We keep getting asked by people who run storage servers with two controllers whether they can fill their dual-port SAS bays with ordinary SATA drives. I want a SAS to SATA adapter that rides in the 3.5-inch drive tray, between the backplane and the drive. If one controller dies, the other must still reach the drive, at 6 Gb/s. Plan on 30,000 a year. Build cost should be about $15 including the electronics, with tooling paid back inside two years.

The backplane side is SFF-8482 and the drive side is the standard SATA 7 + 15 connection. You have 24 mm from front to back over everything, 20 mm of height and 35 g. The tray is fixed: 101.6 mm between its sides, with the connectors' middle 20.68 mm off centre. One M3 x 4 screw comes through each side, 3.6 mm below the plug's contact face. It sits 7.1 mm behind the plug's front at the end near the connectors and 8.9 mm at the far end, and may reach 3.5 mm inside. Slots in both sides, 15 mm below the contact face and 1.6 mm deep, are there to locate it. There's also a countersunk M3 screw, 6.2 mm in from the far side and 5.5 mm behind the plug's front.

Trays get pulled from running servers, so it must hot-plug, and the connectors must last 500 matings. Each connector should go on with 25 N at most and hold with 5 N at least, and the whole thing must take 25 N from either side without staying bent. Contacts carry 1.5 A each. The air is up to 55 °C, moving at about 1.5 m/s from the drive side, and there's no room for a fan.

The designer's answer:

## What two controllers and one drive ask for

A SATA drive has one port and the bay has two, so wiring alone leaves one controller without a drive. The adapter needs a bridge chip that answers on both SAS ports and sends the commands down one SATA link. The chip I choose is a 10 x 10 mm QFN that gives off 1.1 W; the whole adapter uses about 1.4 W.

The load cases are:
- 25 N from the backplane, pushing the plug towards the drive
- 25 N from the drive, pushing the receptacle towards the backplane
- 1.5 A through each contact
- 1.1 W into air at 55 °C

The tray carries the drive's weight.

## Fitting two connectors into 24 mm

The plug is 9.93 mm deep. The receptacle takes 8.45 mm, and its guide posts another 1.8 mm. That leaves 3.8 mm for everything between them.

| Choice | Alternative | Why it loses |
|---|---|---|
| Board on edge, a connector on each face | Board lying flat between the connectors | Two rows of tails, 1.9 mm each, use up the 3.8 mm and leave no room for tracks |
| One sheet-metal bracket that also cools the chip | Moulded frame | Plastic barely conducts, so it needs a separate heat sink, and inserts for the tray screws |
| Sheet of 0.8 mm | Sheet of 1.2 mm | About 3,000 mm² of steel weighs 19 g at 0.8 and 28 g at 1.2, which takes the adapter to 37 g |
| Two rivets through both housings | Screws for each housing | Twice the fasteners |
| Progressive die | Laser cutting and a press brake | Nine bends a piece make at least 270,000 brake strokes a year |

On edge, the board costs only its 1.6 mm of depth: 9.93 + 1.6 + 8.45 + 1.8 = 21.8 mm. It is 16 mm high. Because the connectors sit off centre, there is free length beyond them. The board runs on to 45 mm from their middle, and the chip sits there on the drive side.

## Carrying the push from both sides

The bracket's wall stands behind the board on the drive side. Under the receptacle it is only 11.6 mm high, so that the connector passes over it. Beside the chip it rises to 15.4 mm.

A push from the backplane goes through the plug and board into the receptacle. A skirt on each of the receptacle's ears bears on the wall, two screwed standoffs keep the card from tipping over the wall's edge, and the wall passes the load to the ears and tray screws.

A push from the drive tries to lift the board off the wall. Two M2 screws hold it, with a lug lanced from the bracket that hooks over the far end of the board. The lug saves a third screw and standoff, and it backs the board close to where the thermal pad pushes. The connectors sit above all three points. Moments about them give roughly 34 N in the screw nearer the connectors' middle, 21 N at the lug, and 29 N pressing back onto the other standoff.

The ears are 101.3 mm over their outer faces. At the tray's full 101.6 mm they could jam, so I allow 0.15 mm either way on the tray and as much on the bracket. Extruded collars give the M3 screws 1.8 mm of thread in 0.8 mm sheet. The floor's ends stand 1.45 mm proud and enter the tray's slots, 0.15 mm short of their bottoms when the ears seat, and a dimpled tab takes the countersunk screw. The plug's near ear is scalloped, because the tray screw would otherwise run into it.

## Contacts that meet in the right order

In the plug, ground and pre-charge blades are 4.4 mm long and the others 3.9 mm, so they lead by 0.5 mm. Each blade's nose dives into the plastic at 40°, so the backplane's contacts meet a ramp.

The receptacle has 22 spring contacts of 0.25 mm strip. The drive lifts an ordinary one by 0.30 mm, for an estimated 0.73 N. The beam narrows from 0.8 to 0.4 mm to even out its stress:
- At the root: 0.73 N x 4.35 mm / 0.0083 mm³ = 383 MPa.
- Where the taper ends: 0.73 N x 2.2 mm / 0.0042 mm³ = 382 MPa.

With the drive's tongue at the top of its slot, the force is an estimated 0.93 N and both stresses rise to about 490 MPa. Spring-hard phosphor bronze yields at 650 MPa. Two ground contacts touch 0.5 mm further forward and make first.

## Getting 1.1 W out without a fan

The gap between chip and wall is 1.35 mm. A soft pad of 1.75 mm fills it with 23% squeeze. At 3 W/m K over about 94 mm², the pad drops 1.1 x 0.00135 / (3 x 0.000094) = 5 K. The bracket has about 0.006 m² over both faces. At an assumed 25 W/m² K it runs 1.1 / (25 x 0.006) = 7 K over the air. With some loss along the sheet, I expect the chip about 15 K over the air.

## Pieces, materials and processes at 30,000 a year

| Piece | Material | Process | What it asks of the shape |
|---|---|---|---|
| Bracket | DC01 steel 0.8, zinc plated | Progressive die, tumbled, plated | One thickness, inner bend radius 0.4, reliefs at the bends |
| Board | FR4 1.6, six layers | Laminated, routed, reflowed | Parts clear of screws and rivets |
| Two housings | PPS with 40% glass | Injection moulding along the mating axis | Draft of 0.5°, thin even walls, no undercuts across the pull |
| 29 blades, 22 springs | Phosphor bronze 0.25, gold over nickel, tinned tails | Stamped and formed from strip | Bend radius 0.75, barbs |
| Two hollow rivets | Brass C260, annealed, nickel plated | Cold headed, rolled over at assembly | Thin tube, small rim |
| Thermal pad | Filled silicone | Steel-rule die | Plain outline |

The 51 contacts make 1.5 million a year, which suits strip tooling. PPS withstands soldering of the tails. Bought parts are the bridge chip, the small electronics, two clinch standoffs M2 x 3, and two M2 x 4 screws with locking patches.

## Building it from the card outwards

1. Press the contacts into their housings from the rear.
2. Reflow the chip and small parts.
3. Set a housing on each face of the board and solder the tails. Pegs of 1.2 and 0.8 mm enter the same two board holes from both sides, so neither housing goes on reversed.
4. Push the rivets in from the receptacle side and roll their ends over the plug's ears. The housings touch the board only around the rivets, so the clamping does not bend them.
5. Load firmware and test.
6. Clinch the standoffs into the bracket and stick the pad to its wall.
7. Lower the card in, turned by 8°, hook it behind the lug, swing it home and drive the two screws.

## Check against the brief

| Target | Verdict |
|---|---|
| 24 mm deep, 20 mm high | Met: 21.8 and 17.3 mm |
| 35 g | Met: 28 g |
| Tray width, screws, slots | Met if tray and bracket each keep within 0.15 mm either way: 101.3 mm over the ears and 104.2 mm over the floor's ends leave a play of 0.3 and 0.6 mm; the tray's real tolerance isn't known, so to be gauged |
| SFF-8482 and SATA 7 + 15 | Met in nominal sizes: contacts 1.27 mm apart, 0.8 mm in the second port, and a plug tongue of 33.43 x 1.23 mm, blades included; to be gauged |
| Either controller reaches the drive, 6 Gb/s | To be tested |
| Hot plug | Ground and pre-charge lead by 0.5 mm; to be tested live |
| 25 N at most to mate | To be tested; I expect 19 to 22 N on the drive side |
| 5 N at least to hold | At risk, to be tested: on the drive side about 6.3 N at a friction of 0.4, but only 5.3 N on the thinnest drive tongue; the plug's hold depends on the backplane's springs |
| 25 N from either side, nothing stays bent | Missed: I expect the root of one bracket notch to yield locally under the push from the drive; the bracket's stress under the push from the backplane must still be worked out |
| 1.5 A a contact | To be tested; the narrowest section is 0.10 mm² in the power contacts and 0.075 mm² in the second port's blades |
| 500 matings | To be tested; gold over nickel serves it |
| 55 °C air | To be tested |
| $15, tooling paid back in two years | Not costed; the one-piece bracket, its use as heat sink, the shared rivets and the lug serve it, but quotes for parts, assembly and tools, and a selling price, must settle both figures before release |

The weak spots are my trade-offs:
- **Hand push from the drive.** It acts above the screws and lug. I estimate 0.33 mm of movement, and local yielding at the root of one bracket notch the first time. That notch needs a rounder root and more metal, worked out to stay below the steel's yield at 25 N; this may cost clearance beside it.
- **Holding force.** Stiffer springs would hold better, but they would raise both the stress and the mating force. At a lift of 0.27 mm the 20 ordinary contacts would hold the thinnest tongue with only 4.7 N, so they are set for 0.30 mm: 4.7 + 20 x 0.07 x 0.4 = 5.3 N, at the cost of up to about 490 MPa and 22 N to mate. Below a friction of 0.38 even that falls short of 5 N, so the friction must be measured first.
- **Rivet rim.** Rolling stretches it by 49%, close to what annealed brass allows, so annealing must be controlled.

The change to the notch isn't in the model that follows yet, and it must be made before release.

design.py (build123d, millimetres) builds the pieces and their assembly, and ends with product, the parts list, where each made piece names the folder of its shop programs. Its other words: joins: how the copies of a body hold; flexible: thin and springy; order: each copy with the way it comes from, and how far; stands: false if it is held, hung or bolted down; mounted: what a wall, door or bench holds; set: formed after fitting; part_of: the larger machine; yearly: how many are made in a year; spec: the ratings, loads, sizes and flows of such a product; turn: leaves its place by turning; tools: tool points with their payload.

FILE: design.py
"""SAS to SATA adapter for a 3.5-inch drive tray. x: from plug to receptacle; y: along the bracket, 0 at the connectors' middle."""
from math import atan2, cos, radians, sin, tan

from build123d import *


# Bracket
T, BEND_R = 0.8, 0.4
OUTER_R = BEND_R + T
TRAY_W, TRAY_MID = 101.6, 20.68  # SFF-8301 drive width; SFF-8323 connector offset
TRAY_PLAY = 0.3  # for 0.15 either way on tray and bracket
NEAR, FAR = [TRAY_MID + side * (TRAY_W - TRAY_PLAY) / 2 for side in (-1, 1)]  # outer faces of the ears
LENGTH = 104.2  # over the floor's ends; the ears seat before these bottom in the tray's slots
WALL_X, REAR_X = 4.6, -8.7  # outer face of the wall; free edge of floor and ears
BEND_X = WALL_X - OUTER_R
LOW_Z, TALL_Z, DIP_Z, EAR_Z, STEP_Z, EAR_BOTTOM = 11.6, 15.4, 3.5, 14.2, 14.8, 2.0
STUB_Y, RISE_Y, FAR_RISE_Y = -28.0, (28.6, 31.6), (57.7, 61.7)
SLOT_Z, SLOT_W = 6.3, 2.7
SLOTS = [(-21.5, -12.7), (-5.5, 16.0), (24.0, 29.8)]
TAP, TAP_Z, NEAR_TAP_X, FAR_TAP_X, COLLAR_H = 3, 11.7, -2.8, -1.0, 1.0  # M3, for the tray's screws
TRAY_SCREW_REACH, TRAY_SCREW_ROOM = 3.5, 3.4  # the plug's near ear is scalloped behind the bracket's, for an M3 x 4 through the tray's side
TAB_X, TAB_Z, RELIEF_X, NEAR_RELIEF_Z = 0, 1.6, 1.8, 6.6
FAR_TAB_Y = 61.5
NEAR_TAB_Y, FAR_RELIEF_Z = -24.0, 3.8  # end of the near tab, top of the far relief
SINK_AT, SINK_HOLE, SINK_H = (-4.4, 65.3), 3.4, 0.9  # a dimple of 90 degrees for an M3 countersunk screw
FOOT_X = -3.5
NOTCH_X, NOTCH_W = -2.2, 4.4  # the floor clears the countersunk hole
FLANGE_Y, FLANGE_X, FLANGE_HEM_X = 46.7, -4.5, -1.0  # both hems stay open by one thickness
FLANGE_Z = 7.0  # lower edge of the flange
LUG_L, LUG_Z = 2.6, (9.0, 13.0)  # a lug lanced from the flange backs the board against the thermal pad
LUG_END = FLANGE_Y - T / 2 - LUG_L
HEM_X, HEM_END = -5.0, 59.8
HEM_START, FLOOR_START = -21.9, -23.0  # the floor's near end behind the board
WINDOW_X, WINDOW_Y = (-4.7, -0.4), (48.5, 58.6)

# Board, with its plug side at x = 0
BOARD_T, TOP_Z, BOARD_END = 1.6, 17.3, 45.0
BOARD_Z, BOARD_NOTCH_Z = 1.3, 2.8  # lower edge, notched over the near tab
SCREWS, SCREW, SCREW_HOLE = [(-10.0, 8.5), (20.0, 5.0)], 2, 2.2  # two M2 screws, in a triangle with the lug
STANDOFF_HOLE, STANDOFF_D, STANDOFF_L = 3.2, 3.16, WALL_X - BOARD_T  # M2 x 3, clinched flush with the wall
CLINCH_D = 3.3
CHIP, CHIP_H, CHIP_AT, CHIP_PINS, CHIP_PITCH = 10, 0.85, (36.5, 11.0), 21, 0.4  # QFN-84
PAD_T, PAD_Y, PAD_Z = 1.75, (30.0, 44.8), (5.5, 15.5)

# Both connectors, in their own frame: X along the row, Y up from the blades' face, Z away from the board
BLADE_Z, DRAFT = 15.3, 0.5
LEAN = tan(radians(DRAFT))
PITCH, B_PITCH, END_PIN, KEY_AT = 1.27, 0.8, 15.875, 5.08  # SFF-8482
MAIN_PINS = {f"S{n + 1}": END_PIN - n * PITCH for n in range(7)} | {f"P{15 - n}": n * PITCH - END_PIN for n in range(15)}
B_PINS = {f"S{11 + n}": KEY_AT - n * B_PITCH for n in range(-3, 4)}  # second port, under the key
LONG_PINS = {"S1", "S4", "S7", "S8", "S11", "S14", "P3", "P4", "P5", "P6", "P7", "P10", "P12", "P13"}
EARLY_PINS = {"P4", "P12"}
BODY_W, EAR_H, EAR_TOP, EAR_R = 55.5, 5.5, TOP_Z - BLADE_Z, 0.4
RIVET_SPAN, RIVET_DROP, RIVET_HOLE = 50.0, 0.75, 2.5
WIDE_HOLE = 2.7  # board and receptacle give the rivets room
PEGS, PEG_DROP, PEG_L, PEG_PLAY = {-18.9: 1.2, 18.9: 0.8}, 0.55, 0.65, 0.1  # unequal pegs key both housings to the same two holes
UNDERSIDE_W, UNDERSIDE_H = 41.5, 0.25
STRIP, STRIP_R, PLAY, BITE = 0.25, 0.75, 0.04, 0.1  # contacts: thickness, bend radius, play in a groove, grip of the barbs
TAIL_W, FOOT_L = 0.45, 1.9

# SAS plug, SFF-8482
PLUG_H, PLUG_W, PLUG_T, PLUG_EAR, GUSSET = 9.93, 42.73, 4.0, 2.45, 1.1
TONGUE_W, TONGUE_L, TONGUE_T, TONGUE_TOP, LEAD_IN = 33.43, 4.9, 1.23, -0.07, 0.3  # the thickness is taken over the blades
BASE_Z = PLUG_H - TONGUE_L
KEY_W, KEY_T = 4.85, 2.25
GUIDE_GAP, CHANNEL_SPAN, CHANNEL_T, GUIDE_CHAMFER = 37.2, 41.13, 2.4, 0.5
POCKET, POCKET_FLOOR, POCKET_DEPTH = (3.0, 2.3), (1.3, 0.9), 2.0  # for the noses of the backplane's posts
OPENING_W, OPENING_H = 34.5, 3.0
CORING, KEY_CORING, CORING_TOP = (2.9, 0.5), (4.0, 0.8), 1.2  # pockets in the base's rear face
CORINGS_Y = [MAIN_PINS[f"P{n}"] for n in range(2, 15, 3)] + [(MAIN_PINS[a] + MAIN_PINS[b]) / 2 for a, b in (("S2", "S3"), ("S5", "S6"))]
CORING_DEPTH = 1.2
BLADE_W, LONG, SHORT = 0.84, 4.4, 3.9
B_BLADE_W, B_TAIL_W, B_FACE = 0.5, 0.3, -1.27  # the second port's blades
MAIN_ROW, B_ROW = (0, -1, BLADE_W, TAIL_W), (B_FACE, 1, B_BLADE_W, B_TAIL_W)  # face, way into the tongue, width, width of tail and nose
NOSE, NOSE_ANGLE, TUCK = 0.6, 40, 0.12  # a blade's nose dives into the tongue and ends under a lip; it is narrow, so that the tongue fills
NOSE_WAY = (0.3, 0.62)  # depths of the lip and of the nose's way under the blade's face

# SATA backplane receptacle, 7 + 15
SOCKET_REAR, SOCKET_H, SOCKET_W, SOCKET_CHAMFER = 1.1, 8.45, 35.6, 0.4
SOCKET_Y = (-2.1, 1.85)  # walls of 0.8 over the grooves and under the mouths
SOCKET_EAR, SOCKET_EAR_GAP = 2.65, 35.0
SKIRT_H, SKIRT_LIFT = 2.0, 0.8  # a skirt on each ear bears on the bracket's wall, clear of the board's tracks
MOUTH_W, MOUTH_DEPTH, MOUTH_CHAMFER = 33.69, 5.5, 0.15
MOUTH_Y = (-TONGUE_T, 0.08)  # at the tongue's tip, where they leave it this play; the slots open to 1.40 at their mouths
DIVIDER, KEYWAY_W, KEYWAY_TOP = 2.11, 1.45, 1.2
POST_SPAN, POST_TIPS, POST_GAP, POST_T, POST_NOSE, POST_TIP = 40.43, 38.07, 36.19, 1.9, 1.8, 0.6
NICK_W, NICK_L, NICK_H = 0.9, 0.8, 0.4
ROOF, GROOVE_W, GROOVE_FLOOR, LIP = 1.0, (0.82, 0.52), -0.4, 0.65  # the contacts' grooves
ROOT_W, ROOT_BITE, ROOT_START, ROOT_END = 1.02, 0.06, 0.8, 2.2  # a spring contact's root, a close fit in its seat
BEAM_W, TAPER_END, TOE = (0.8, 0.4), 4.35, (0.45, 0.8)  # its beam narrows from the root, for an even stress
TOUCH, EARLY_TOUCH = (1.9, 0.3), (1.4, 0.33)  # points of contact behind the mouth, and their lift by the drive's blade

# Hollow rivet
RIVET_D, RIVET_BORE, RIVET_HEAD_D, RIVET_HEAD_H, RIVET_HEAD_R = 2.3, 1.8, 4.6, 0.6, 0.4
ROLL_D = 3.3  # the end that is rolled over the plug's ear
GRIP = PLUG_EAR + BOARD_T + SOCKET_EAR

# The bracket's faces, as corners with their radii
WALL = [(NEAR + OUTER_R, OUTER_R), (NEAR + OUTER_R, EAR_Z), (STUB_Y, EAR_Z), (STUB_Y, LOW_Z, 0.2), (RISE_Y[0], LOW_Z, 1),
        (RISE_Y[1], TALL_Z, 1), (FLANGE_Y - OUTER_R, TALL_Z), (FLANGE_Y - OUTER_R, DIP_Z, 0.5), (FAR_RISE_Y[0], DIP_Z, 1),
        (FAR_RISE_Y[1], EAR_Z, 2), (FAR - OUTER_R, EAR_Z), (FAR - OUTER_R, OUTER_R)]
NEAR_EAR = [(BEND_X, EAR_BOTTOM), (RELIEF_X, EAR_BOTTOM, 1.2), (RELIEF_X, NEAR_RELIEF_Z, 0.2), (TAB_X, NEAR_RELIEF_Z, 0.2), (TAB_X, TAB_Z + OUTER_R),
            (REAR_X, TAB_Z + OUTER_R), (REAR_X, STEP_Z, 1), (TAB_X, STEP_Z, 0.4), (TAB_X, EAR_Z), (BEND_X, EAR_Z)]
FAR_EAR = [(BEND_X, EAR_Z), (REAR_X, EAR_Z, 1), (REAR_X, TAB_Z + OUTER_R), (TAB_X, TAB_Z + OUTER_R), (TAB_X, FAR_RELIEF_Z, 0.5),
           (RELIEF_X, FAR_RELIEF_Z, 0.5), (RELIEF_X, EAR_BOTTOM, 0.5), (BEND_X, EAR_BOTTOM)]
NEAR_TAB = [(TAB_X, NEAR + OUTER_R), (TAB_X, NEAR_TAB_Y, 1), (REAR_X, NEAR_TAB_Y, 1), (REAR_X, NEAR + OUTER_R)]
FAR_TAB = [(REAR_X, FAR - OUTER_R), (REAR_X, FAR_TAB_Y, 1), (TAB_X, FAR_TAB_Y, 1), (TAB_X, FAR - OUTER_R)]
FOLD_X = REAR_X + OUTER_R
FAR_FOOT = [(BEND_X, TRAY_MID + LENGTH / 2, 0.6), (FOOT_X, TRAY_MID + LENGTH / 2, 0.6), (FOOT_X, SINK_AT[1] + NOTCH_W / 2, 0.4),
            (NOTCH_X, SINK_AT[1] + NOTCH_W / 2, 0.8), (NOTCH_X, SINK_AT[1] - NOTCH_W / 2, 0.8), (FOLD_X, SINK_AT[1] - NOTCH_W / 2, 0.4), (FOLD_X, HEM_END)]
NEAR_FOOT = [(FOLD_X, HEM_START), (FOLD_X, FLOOR_START, 0.4), (FOOT_X, FLOOR_START, 1), (FOOT_X, TRAY_MID - LENGTH / 2, 0.6), (BEND_X, TRAY_MID - LENGTH / 2, 0.6)]
FLOOR_HEM = [(FOLD_X, HEM_END), (HEM_X, HEM_END, 0.6), (HEM_X, HEM_START, 0.6), (FOLD_X, HEM_START)]
WINDOW = [(WINDOW_X[0], WINDOW_Y[0], 1.5), (WINDOW_X[1], WINDOW_Y[0], 0.4), (WINDOW_X[1], WINDOW_Y[1], 0.4), (WINDOW_X[0], WINDOW_Y[1], 1.5)]
FLANGE = [(BEND_X, TALL_Z), (FLANGE_X + OUTER_R, TALL_Z), (FLANGE_X + OUTER_R, FLANGE_Z), (BEND_X, FLANGE_Z)]
FLANGE_HEM = [(FLANGE_X + OUTER_R, TALL_Z), (FLANGE_HEM_X, TALL_Z, 0.6), (FLANGE_HEM_X, FLANGE_Z, 0.6), (FLANGE_X + OUTER_R, FLANGE_Z)]

UPRIGHT = (Align.CENTER, Align.CENTER, Align.MIN)


def prism(plane, corners, depth, taper=0):
    """An outline of corners (a, b) or (a, b, radius), extruded along the plane's normal."""
    with BuildPart() as body:
        with BuildSketch(plane) as sketch:
            Polygon(*[c[:2] for c in corners], align=None)
            for a, b, radius in (c for c in corners if len(c) == 3):
                fillet(sketch.vertices().sort_by_distance((a, b, 0))[0], radius)
        extrude(amount=depth, dir=plane.z_dir, taper=taper)
    return body.part


def rectangle(across, up, *radius):
    (a0, a1), (b0, b1) = across, up
    return [(a0, b0, *radius), (a1, b0, *radius), (a1, b1, *radius), (a0, b1, *radius)]


def span(width, middle=0):
    return middle - width / 2, middle + width / 2


def gauged(plane, across, up, depth):
    """A drafted block whose sizes hold halfway along it."""
    grown = [(low - LEAN * abs(depth) / 2, high + LEAN * abs(depth) / 2) for low, high in (across, up)]
    return prism(plane, rectangle(*grown), depth, DRAFT)


def mirrored(half):
    return half + [(-a, b) for a, b in reversed(half)]


def bend(start, end, outward, angle=90):
    """A bend of the sheet, turning right-handed about the line from start to end, beginning on its outward side."""
    along = Vector(end) - Vector(start)
    with BuildPart() as corner:
        with BuildSketch(Plane(start, x_dir=outward, z_dir=Vector(outward).cross(along))):
            Polygon(*rectangle((BEND_R, OUTER_R), (0, along.length)), align=None)
        revolve(axis=Axis(start, along), revolution_arc=angle)
    return corner.part


def make_bracket():
    near, far, flange = NEAR + OUTER_R, FAR - OUTER_R, FLANGE_Y - OUTER_R
    with BuildPart() as bracket:
        add(prism(Plane.YZ.offset(WALL_X - T), WALL, T))
        add(bend((BEND_X, near, OUTER_R), (BEND_X, far, OUTER_R), (1, 0, 0)))
        add(prism(Plane.XY, FAR_FOOT + NEAR_FOOT, T))
        add(bend((FOLD_X, HEM_START, OUTER_R), (FOLD_X, HEM_END, OUTER_R), (0, 0, -1), 180))
        add(prism(Plane.XY.offset(OUTER_R + BEND_R), FLOOR_HEM, T))
        # ears, each with a tab turned in over the floor
        add(bend((BEND_X, near, EAR_Z), (BEND_X, near, EAR_BOTTOM), (1, 0, 0)))
        add(prism(Plane.XZ.offset(-NEAR - T), NEAR_EAR, T))
        add(bend((REAR_X, near, TAB_Z + OUTER_R), (TAB_X, near, TAB_Z + OUTER_R), (0, -1, 0)))
        add(prism(Plane.XY.offset(TAB_Z), NEAR_TAB, T))
        add(bend((BEND_X, far, EAR_BOTTOM), (BEND_X, far, EAR_Z), (1, 0, 0)))
        add(prism(Plane.XZ.offset(-FAR), FAR_EAR, T))
        add(bend((TAB_X, far, TAB_Z + OUTER_R), (REAR_X, far, TAB_Z + OUTER_R), (0, 1, 0)))
        add(prism(Plane.XY.offset(TAB_Z), FAR_TAB, T))
        # hemmed flange that guards the board's end
        add(bend((BEND_X, flange, FLANGE_Z), (BEND_X, flange, TALL_Z), (1, 0, 0)))
        add(prism(Plane.XZ.offset(-FLANGE_Y), FLANGE, T))
        add(bend((FLANGE_X + OUTER_R, FLANGE_Y + BEND_R, TALL_Z), (FLANGE_X + OUTER_R, FLANGE_Y + BEND_R, FLANGE_Z), (0, -1, 0), 180))
        add(prism(Plane.XZ.offset(-FLANGE_Y - BEND_R - OUTER_R), FLANGE_HEM, T))
        add(prism(Plane.XZ.offset(-FLANGE_Y), rectangle((-OUTER_R, LUG_L - T / 2), LUG_Z), T), mode=Mode.SUBTRACT)
        add(bend((-OUTER_R, flange, LUG_Z[1]), (-OUTER_R, flange, LUG_Z[0]), (0, 1, 0)))
        add(prism(Plane.YZ.offset(-T), rectangle((LUG_END, flange), LUG_Z), T))
        # tapped collars
        for x, y, inward in ((NEAR_TAP_X, NEAR, 1), (FAR_TAP_X, FAR, -1)):
            with Locations(Plane((x, y, TAP_Z), z_dir=(0, inward, 0))):
                Cylinder((TAP + T) / 2, T + COLLAR_H, align=UPRIGHT)
                Hole(TAP / 2, T + COLLAR_H)
        with Locations((*SINK_AT, TAB_Z - SINK_H)):
            Cone(SINK_HOLE / 2, SINK_HOLE / 2 + SINK_H, SINK_H, align=UPRIGHT)
        with Locations((*SINK_AT, TAB_Z + T)):
            CounterSinkHole(SINK_HOLE / 2, SINK_HOLE / 2 + SINK_H, T + SINK_H, 90)
        add(prism(Plane.XY, WINDOW, T), mode=Mode.SUBTRACT)
        with BuildSketch(Plane.YZ.offset(WALL_X - T)):
            for start, end in SLOTS:
                with Locations(((start + end) / 2, SLOT_Z)):
                    SlotOverall(end - start, SLOT_W)
            with Locations(*SCREWS):
                Circle(STANDOFF_HOLE / 2)
        extrude(amount=T, mode=Mode.SUBTRACT)
    return bracket.part


BOARD = [(-BODY_W / 2, BOARD_NOTCH_Z, EAR_R), (FLOOR_START, BOARD_NOTCH_Z, 1), (FLOOR_START, BOARD_Z, EAR_R),
         (BOARD_END, BOARD_Z, EAR_R), (BOARD_END, TOP_Z, EAR_R), (-BODY_W / 2, TOP_Z, EAR_R)]
RIVETS = [(y, BLADE_Z - RIVET_DROP) for y in span(RIVET_SPAN)]
BOARD_HOLES = ([(*at, WIDE_HOLE) for at in RIVETS] + [(*at, SCREW_HOLE) for at in SCREWS]
               + [(y, BLADE_Z - PEG_DROP, d + PEG_PLAY) for y, d in PEGS.items()])


def make_board():
    with BuildPart() as board:
        add(prism(Plane.XY, BOARD, BOARD_T))
        for y, z, d in BOARD_HOLES:
            with Locations((y, z)):
                Hole(d / 2)
    return board.part


def ears(gap, thickness, hole):
    """The two ears of a housing, gap apart."""
    with BuildPart() as pair:
        low, high = EAR_TOP - EAR_H, EAR_TOP
        add(prism(Plane.XY, [(gap / 2, low), (BODY_W / 2, low, EAR_R), (BODY_W / 2, high, EAR_R), (gap / 2, high)], thickness, DRAFT))
        with Locations((RIVET_SPAN / 2, -RIVET_DROP)):
            Hole(hole / 2)
        mirror(about=Plane.YZ)
    return pair.part


def underside():
    """The housings stand on the board round the rivets only."""
    return prism(Plane.XY, rectangle(span(UNDERSIDE_W), span(2 * EAR_H)), UNDERSIDE_H)


def pegs(hand):
    """They enter the board's two holes from either side."""
    with BuildPart() as pair:
        for y, d in PEGS.items():
            with Locations((hand * y, -PEG_DROP, -PEG_L)):
                Cylinder(d / 2, PEG_L + UNDERSIDE_H, align=UPRIGHT)
    return pair.part


def blade_way(pin):
    """The slot through the plug's base and along its tongue for one blade, and under it the narrower way for its nose, which ends under a lip."""
    x, end = -(MAIN_PINS | B_PINS)[pin], BASE_Z + (LONG if pin in LONG_PINS else SHORT)
    face, inward, width, nose = MAIN_ROW if pin in MAIN_PINS else B_ROW
    seat, lip, floor = [face + inward * depth for depth in (STRIP, *NOSE_WAY)]
    side = [(seat, 0), (seat, end - TUCK), (lip, end - TUCK), (lip, end + PLAY), (floor, end + PLAY), (floor, 0)]
    slot = prism(Plane.XY, rectangle(span(width + PLAY, x), (face, seat)), end - TUCK)
    return slot + prism(Plane.YZ.offset(x - (nose + PLAY) / 2), side, nose + PLAY)


def corings():
    pockets = [(y, *CORING) for y in CORINGS_Y] + [(KEY_AT, *KEY_CORING)]
    return [prism(Plane.XY, rectangle(span(width, -y), (CORING_TOP - height, CORING_TOP)), OPENING_H + CORING_DEPTH) for y, width, height in pockets]

def make_plug_housing():
    base, tip = Plane.XY.offset(BASE_Z), Plane.XY.offset(PLUG_H)
    with BuildPart() as plug:
        # base and guides, open underneath for the tails
        section = rectangle(span(BODY_W), span(PLUG_T))
        add(prism(Plane.XY, section, OPENING_H))
        add(prism(Plane.XY.offset(OPENING_H), section, PLUG_H - OPENING_H, DRAFT))
        side, gap = PLUG_W / 2, GUIDE_GAP / 2
        half = [(OPENING_W / 2 - LEAN * OPENING_H, OPENING_H), (OPENING_W / 2, 0), (side + GUSSET, 0), (side + GUSSET, PLUG_EAR), (side + LEAN * PLUG_H, PLUG_EAR + GUSSET),
                (side, PLUG_H), (gap + GUIDE_CHAMFER, PLUG_H), (gap + LEAN * TONGUE_L, PLUG_H - GUIDE_CHAMFER),
                (gap, BASE_Z + GUIDE_CHAMFER), (gap - GUIDE_CHAMFER, BASE_Z)]
        add(prism(Plane.XZ.offset(-PLUG_T), mirrored(half), 2 * PLUG_T), mode=Mode.INTERSECT)
        add(ears(GUIDE_GAP, PLUG_EAR, RIVET_HOLE))
        add([underside(), *corings()], mode=Mode.SUBTRACT)
        with Locations(Plane((-NEAR, TAP_Z - BLADE_Z, -NEAR_TAP_X), z_dir=(1, 0, 0))):
            Hole(TRAY_SCREW_ROOM / 2, TRAY_SCREW_REACH)
        # guide channels with a lead-in, ending in pockets
        throat, channel = tip.offset(-LEAD_IN), rectangle(span(CHANNEL_SPAN), span(CHANNEL_T))
        add(prism(throat, channel, LEAD_IN - TONGUE_L, DRAFT), mode=Mode.SUBTRACT)
        add(prism(throat, channel, LEAD_IN, -45), mode=Mode.SUBTRACT)
        for x in span(POST_TIPS):
            for depth, size in ((0, POCKET), (POCKET_DEPTH, POCKET_FLOOR)):
                with BuildSketch(base.offset(-depth)), Locations((x, 0)):
                    Rectangle(*size)
            loft(mode=Mode.SUBTRACT)
        # tongue with its key
        add(gauged(base, span(TONGUE_W), (-TONGUE_T, TONGUE_TOP), TONGUE_L))
        add(gauged(base, span(KEY_W, -KEY_AT), (-TONGUE_T, KEY_T - TONGUE_T), TONGUE_L))
        chamfer(plug.faces().filter_by(Plane.XY).group_by(Axis.Z)[-1].sort_by(SortBy.AREA)[-1].edges(), LEAD_IN)
        add(pegs(-1))
        add([blade_way(pin) for pin in MAIN_PINS | B_PINS], mode=Mode.SUBTRACT)
    return plug.part

def contact_way(pin):
    """The groove in which one spring contact moves; an early contact's runs out through the mouth."""
    x, (wide, narrow), end = MAIN_PINS[pin], GROOVE_W, SOCKET_H if pin in EARLY_PINS else SOCKET_H - LIP
    half = [(wide / 2, 0), (wide / 2, ROOT_END), (narrow / 2, TAPER_END), (narrow / 2, end)]
    with BuildPart() as way:
        add(prism(Plane.XZ.offset(-ROOF), [(x + a, b) for a, b in mirrored(half)], ROOF - GROOVE_FLOOR))
        add(prism(Plane.XY, rectangle(span(ROOT_W, x), (ROOF - STRIP, ROOF)), ROOT_END))
    return way.part


def nick(pin):
    """Marks an early contact's place at the rear edge."""
    return prism(Plane.XY, rectangle(span(NICK_W, MAIN_PINS[pin]), (SOCKET_Y[1] - NICK_H, EAR_TOP)), SOCKET_REAR + NICK_L)


def mouths():
    """The two L-shaped slots for the drive's tongues."""
    low, high = MOUTH_Y
    with BuildPart() as slots:
        for side in (-1, 1):
            key, end = KEY_AT + side * DIVIDER / 2, side * MOUTH_W / 2
            corners = [(key, low), (end, low), (end, high), (key + side * KEYWAY_W, high), (key + side * KEYWAY_W, KEYWAY_TOP), (key, KEYWAY_TOP)]
            for depth, flare in ((MOUTH_DEPTH, 0), (MOUTH_CHAMFER, 0), (0, MOUTH_CHAMFER)):
                with BuildSketch(Plane.XY.offset(SOCKET_H - depth)):
                    Polygon(*corners[::side], align=None)
                    offset(amount=flare + LEAN * (TONGUE_L - depth), kind=Kind.INTERSECTION)
            loft(ruled=True)
    return slots.part


def make_receptacle_housing():
    rear, length, low = Plane.XY.offset(SOCKET_REAR), SOCKET_H - SOCKET_REAR, EAR_TOP - EAR_H
    with BuildPart() as socket:
        # body, with a heel round the contacts' roots
        add(prism(rear, rectangle(span(SOCKET_W), SOCKET_Y), length, DRAFT))
        chamfer(socket.faces().sort_by(Axis.Z)[-1].edges().filter_by(Axis.Y), SOCKET_CHAMFER)
        add(prism(rear, rectangle(span(SOCKET_W), (SOCKET_Y[0], SOCKET_Y[1] - NICK_H)), ROOT_START - SOCKET_REAR))
        # guide posts with tapered noses, and ears with their skirts
        with BuildPart():
            add(gauged(rear, (MOUTH_W / 2 + 2 * MOUTH_CHAMFER, POST_SPAN / 2), span(POST_T), length))
            with BuildSketch(Plane.XY.offset(SOCKET_H)):
                Polygon(*rectangle((POST_GAP / 2, (POST_SPAN - LEAN * length) / 2), span(POST_T - LEAN * length)), align=None)
            with BuildSketch(Plane.XY.offset(SOCKET_H + POST_NOSE)), Locations((POST_TIPS / 2, 0)):
                Rectangle(POST_TIP, POST_TIP)
            loft()
            skirt = rectangle((UNDERSIDE_W / 2, BODY_W / 2 - EAR_R), (low - SKIRT_H, low + EAR_R))
            add(prism(Plane.XY.offset(SKIRT_LIFT), skirt, WALL_X - T - BOARD_T - SKIRT_LIFT))
            mirror(about=Plane.YZ)
        add(ears(SOCKET_EAR_GAP, SOCKET_EAR, WIDE_HOLE))
        add(underside(), mode=Mode.SUBTRACT)
        add(pegs(1))
        add(mouths(), mode=Mode.SUBTRACT)
        add([contact_way(pin) for pin in MAIN_PINS], mode=Mode.SUBTRACT)
        add([nick(pin) for pin in EARLY_PINS], mode=Mode.SUBTRACT)
    return socket.part


def barbs(width, proud, start, end):
    """Half-widths of a root that bites into the sides of its way."""
    return [(width / 2, start), ((width + proud) / 2, start + 0.1), ((width + proud) / 2, end - 0.3), (width / 2, end)]


def blade(length, face, inward, width, tail):
    """A blade's middle line (Y, Z) from its foot to its nose, and its half-widths along Z."""
    middle, tip, dive = face + inward * STRIP / 2, BASE_Z + length, radians(NOSE_ANGLE)
    knee = tip - NOSE * cos(dive) - STRIP / 2 * sin(dive)
    line = [(middle - FOOT_L, STRIP / 2), (middle, STRIP / 2), (middle, knee), (middle + inward * NOSE * sin(dive), knee + NOSE * cos(dive))]
    edge = [(tail / 2, 0), (tail / 2, OPENING_H - 0.7), (width / 2, OPENING_H - 0.4), *barbs(width, PLAY + BITE, OPENING_H + 0.3, BASE_Z - 0.4),
            (width / 2, knee - 0.25), (tail / 2, knee - 0.15), (tail / 2, PLUG_H)]
    return line, edge


def spring(touch, lift):
    """A spring contact's middle line and half-widths. It presses the drive's blade with 0.7 N, and stays under 550 MPa with the tongue at the top of its slot."""
    root, dome, radius = ROOF - STRIP / 2, SOCKET_H - touch, STRIP_R + STRIP / 2
    fall, rise = atan2(root + lift - STRIP / 2, dome - ROOT_END), atan2(*TOE)
    half = (fall + rise) / 2
    corner = (STRIP / 2 - lift + radius * (1 - cos(half - fall) / cos(half)), dome + radius * sin(half - fall) / cos(half))
    line = [(root - FOOT_L, STRIP / 2), (root, STRIP / 2), (root, ROOT_END + 0.1), corner, (corner[0] + TOE[0], corner[1] + TOE[1])]
    edge = [(TAIL_W / 2, 0), (TAIL_W / 2, ROOT_START - 0.05), (ROOT_W / 2, ROOT_START), *barbs(ROOT_W, ROOT_BITE, ROOT_START + 0.1, ROOT_END - 0.2), (ROOT_W / 2, ROOT_END - 0.02),
            (BEAM_W[0] / 2, ROOT_END), (BEAM_W[1] / 2, TAPER_END), (BEAM_W[1] / 2, SOCKET_H)]
    return line, edge


CONTACTS = {"long_blade": blade(LONG, *MAIN_ROW),
            "short_blade": blade(SHORT, *MAIN_ROW),
            "long_b_blade": blade(LONG, *B_ROW),
            "short_b_blade": blade(SHORT, *B_ROW),
            "spring_contact": spring(*TOUCH),
            "early_contact": spring(*EARLY_TOUCH)}


def make_contact(kind):
    line, edge = CONTACTS[kind]
    with BuildPart() as contact:
        with BuildSketch(Plane.YZ):
            with BuildLine():
                FilletPolyline(*line, radius=STRIP_R + STRIP / 2)
            trace(line_width=STRIP)
        extrude(amount=PITCH / 2, both=True)
        add(prism(Plane.XZ.offset(-EAR_H), mirrored(edge), 2 * EAR_H), mode=Mode.INTERSECT)
    return contact.part


def make_rivet():
    bore, shank, head, roll = RIVET_BORE / 2, RIVET_D / 2, RIVET_HEAD_D / 2, ROLL_D / 2
    with BuildPart() as rivet:
        with BuildSketch(Plane.XZ) as section:
            Polygon((bore, -RIVET_HEAD_H), (head, -RIVET_HEAD_H), (head, 0), (shank, 0), (shank, GRIP), (bore, GRIP), align=None)
            fillet(section.vertices().group_by(Axis.Y)[0], RIVET_HEAD_R)
            with BuildLine():
                CenterArc(((bore + roll) / 2, GRIP), (roll - shank) / 2, 0, 180)
            trace(line_width=shank - bore)
        revolve(axis=Axis.Z)
    return rivet.part


PAD = rectangle(PAD_Y, PAD_Z, 0.5)


def make_thermal_pad():
    return prism(Plane.XY, PAD, PAD_T)


def make_bridge_chip():
    with BuildPart() as chip:
        Box(CHIP, CHIP, CHIP_H, align=UPRIGHT)
        with PolarLocations(CHIP / 2, 4), GridLocations(0, CHIP_PITCH, 1, CHIP_PINS):
            Box(CHIP_PITCH, CHIP_PITCH / 2, CHIP_PITCH / 2, align=UPRIGHT)
    return chip.part


def make_standoff():
    with BuildPart() as standoff:
        Cylinder(STANDOFF_D / 2, STANDOFF_L, align=UPRIGHT)
        with Locations((0, 0, STANDOFF_L - T)):
            Cylinder(CLINCH_D / 2, T, align=UPRIGHT)
        Hole(SCREW / 2)
    return standoff.part


def make_board_screw():
    """ISO 7045 M2 x 4."""
    with BuildPart() as screw:
        Cylinder(2, 1.6, align=UPRIGHT)
        fillet(screw.edges().sort_by(Axis.Z)[-1], 0.9)
        Cylinder(SCREW / 2, 4, align=(Align.CENTER, Align.CENTER, Align.MAX))
        with BuildSketch(Plane.XY.offset(1.6)):
            Rectangle(2, 0.5)
            Rectangle(0.5, 2)
        extrude(amount=-0.9, mode=Mode.SUBTRACT)
    return screw.part


if __name__ == "__main__":
    on_board = Location(Plane.YZ)
    plug = Location(Plane((0, 0, BLADE_Z), x_dir=(0, -1, 0), z_dir=(-1, 0, 0)))
    socket = on_board * Pos(0, BLADE_Z, BOARD_T)
    contact = {kind: make_contact(kind) for kind in CONTACTS}
    rivet, standoff, screw = make_rivet(), make_standoff(), make_board_screw()
    assembly = Compound(children=[
        make_bracket(),  # Bracket-1
        *[on_board * Pos(y, z, BOARD_T) * standoff for y, z in SCREWS],  # Standoff
        on_board * make_board(),  # Board-1
        *[plug * Pos(-y, z - BLADE_Z) * screw for y, z in SCREWS],  # Board screw
        on_board * Pos(*CHIP_AT, BOARD_T) * make_bridge_chip(),  # Bridge chip-1
        on_board * Pos(0, 0, WALL_X - T - PAD_T) * make_thermal_pad(),  # Thermal pad-1
        plug * make_plug_housing(),  # Plug housing-1
        *[plug * Pos(-y, 0) * contact["long_blade"] for pin, y in MAIN_PINS.items() if pin in LONG_PINS],  # Long blade
        *[plug * Pos(-y, 0) * contact["short_blade"] for pin, y in MAIN_PINS.items() if pin not in LONG_PINS],  # Short blade
        *[plug * Pos(-y, 0) * contact["long_b_blade"] for pin, y in B_PINS.items() if pin in LONG_PINS],  # Long port B blade
        *[plug * Pos(-y, 0) * contact["short_b_blade"] for pin, y in B_PINS.items() if pin not in LONG_PINS],  # Short port B blade
        socket * make_receptacle_housing(),  # Receptacle housing-1
        *[socket * Pos(y, 0) * contact["spring_contact"] for pin, y in MAIN_PINS.items() if pin not in EARLY_PINS],  # Spring contact
        *[socket * Pos(y, 0) * contact["early_contact"] for pin, y in MAIN_PINS.items() if pin in EARLY_PINS],  # Early contact
        *[plug * Pos(-y, z - BLADE_Z, PLUG_EAR - GRIP) * rivet for y, z in RIVETS],  # Rivet
    ])


def copies(name, count):
    return [f"{name}-{n + 1}" for n in range(count)]


def gold(folder):
    return {"folder": folder, "material": "phosphor bronze", "finish": "gold"}  # spring-hard CuSn8, yield 650; the tail is tinned


def stitched(kinds, way):
    """Contacts go in from the rear, kind by kind, every second one at a time."""
    return [{"put": kind[n::2], "from": way, "travel": 12} for kind in kinds for n in (0, 1)]


BLADE_KINDS = [copies("Long blade", len(MAIN_PINS.keys() & LONG_PINS)), copies("Short blade", len(MAIN_PINS.keys() - LONG_PINS)),
               copies("Long port B blade", len(B_PINS.keys() & LONG_PINS)), copies("Short port B blade", len(B_PINS.keys() - LONG_PINS))]
SPRING_KINDS = [copies("Spring contact", len(MAIN_PINS) - len(EARLY_PINS)), copies("Early contact", len(EARLY_PINS))]
BLADES, SPRINGS = sum(BLADE_KINDS, []), sum(SPRING_KINDS, [])
RESIN = "PPS-GF40"

product = {
    "name": "SAS to SATA drive adapter",
    "yearly": 30000,
    "pieces": {
        "Bracket": {"folder": "bracket", "material": "steel DC01", "finish": "zinc steel"},  # skin-rolled strip C290, yield 200 or more
        "Board": {"folder": "board", "material": "FR4", "finish": "#1d3a2a plastic"},
        "Plug housing": {"folder": "plug_housing", "material": RESIN, "finish": "#33322f plastic"},
        "Receptacle housing": {"folder": "receptacle_housing", "material": RESIN, "finish": "#33322f plastic"},
        "Long blade": gold("long_blade"),
        "Short blade": gold("short_blade"),
        "Long port B blade": gold("long_b_blade"),
        "Short port B blade": gold("short_b_blade"),
        "Spring contact": gold("spring_contact") | {"flexible": True},
        "Early contact": gold("early_contact") | {"flexible": True},
        "Rivet": {"folder": "rivet", "material": "brass C260", "finish": "nickel", "set": True},  # annealed after heading, 90 to 110 HV
        "Thermal pad": {"folder": "thermal_pad", "material": "silicone", "finish": "#10a5b5 rubber"},  # soft, ceramic-filled, 3 W/m K
        "Bridge chip": {"bought": "SAS to SATA bridge chip, QFN-84 10 x 10, 1.1 W", "finish": "black plastic", "grams": 0.3},
        "Standoff": {"bought": "self-clinching micro standoff M2 x 3 for 0.8 sheet", "material": "stainless steel 420", "finish": "stainless steel", "grams": 0.1,
                     "threads": [{"male": False, "d": SCREW, "pitch": 0.4, "from": [0, 0, 0], "to": [0, 0, STANDOFF_L]}]},
        "Board screw": {"bought": "ISO7045 M2x4 with locking patch"},
    },
    "joins": [*[[standoff, "Bracket-1", "press"] for standoff in copies("Standoff", 2)],  # clinched
              *[[pin, "Plug housing-1", "press"] for pin in BLADES],
              *[[pin, "Receptacle housing-1", "press"] for pin in SPRINGS],
              *[[pin, "Board-1", "solder"] for pin in [*BLADES, *SPRINGS, "Bridge chip-1"]],
              *[[rivet, "Plug housing-1", "stake"] for rivet in copies("Rivet", 2)],
              ["Thermal pad-1", "Bracket-1", "glue"]],  # it sticks by its own tack, and the chip squeezes it
    "order": [
        {"group": "plug", "steps": [{"put": ["Plug housing-1"]}, *stitched(BLADE_KINDS, [1, 0, 0])]},
        {"group": "receptacle", "steps": [{"put": ["Receptacle housing-1"]}, *stitched(SPRING_KINDS, [-1, 0, 0])]},
        {"group": "card", "steps": [{"put": ["Board-1"]},
                                    {"put": ["Bridge chip-1"], "from": [1, 0, 0], "travel": 10},
                                    {"put": ["@plug"], "from": [-1, 0, 0], "travel": 10},
                                    {"put": ["@receptacle"], "from": [1, 0, 0], "travel": 10},
                                    {"put": copies("Rivet", 2), "from": [1, 0, 0], "travel": 20}]},
        {"put": ["Bracket-1"]},
        {"put": copies("Standoff", 2), "from": [1, 0, 0], "travel": 10},
        {"put": ["Thermal pad-1"], "path": [[-3, 0, 0], [0, 0, 15]]},
        {"put": ["@card"], "turn": {"at": [0, LUG_END, CHIP_AT[1]], "axis": [0.25, 0, 1], "angle": -8}, "from": [0, 0, 1], "travel": 20},  # hooked behind the lug, then swung home
        {"put": copies("Board screw", 2), "from": [-1, 0, 0], "travel": 15},
    ],
    "stands": False,
    "mounted": ["Bracket-1"],
    "part_of": "3.5-inch drive tray of a storage server",
    "spec": {
        "size": [21.8, LENGTH, TOP_Z], "grams": 28, "volts": 5, "watts": 1.4,  # its own supply; 5 V and 12 V also pass to the drive
        "mates": [["Plug housing-1", "SAS plug SFF-8482"], ["Receptacle housing-1", "SATA receptacle 7 + 15"], ["Bracket-1", "M3"]],
        "swap": {"pull": [1, 0, 0], "grip": "Bracket-1", "tools": True},  # it leaves the bay on its tray, and is unscrewed on the bench
        "air": {"in": [1, 0, 0], "watts": 1.4, "rise": 15},
        "amps": {"Long blade-1": 1.5, "Spring contact-1": 1.5},  # the rating of every contact; three share each supply
        "loads": [{"on": "Plug housing-1", "newtons": 25, "way": [1, 0, 0]}, {"on": "Receptacle housing-1", "newtons": 25, "way": [-1, 0, 0]}],
    },
}
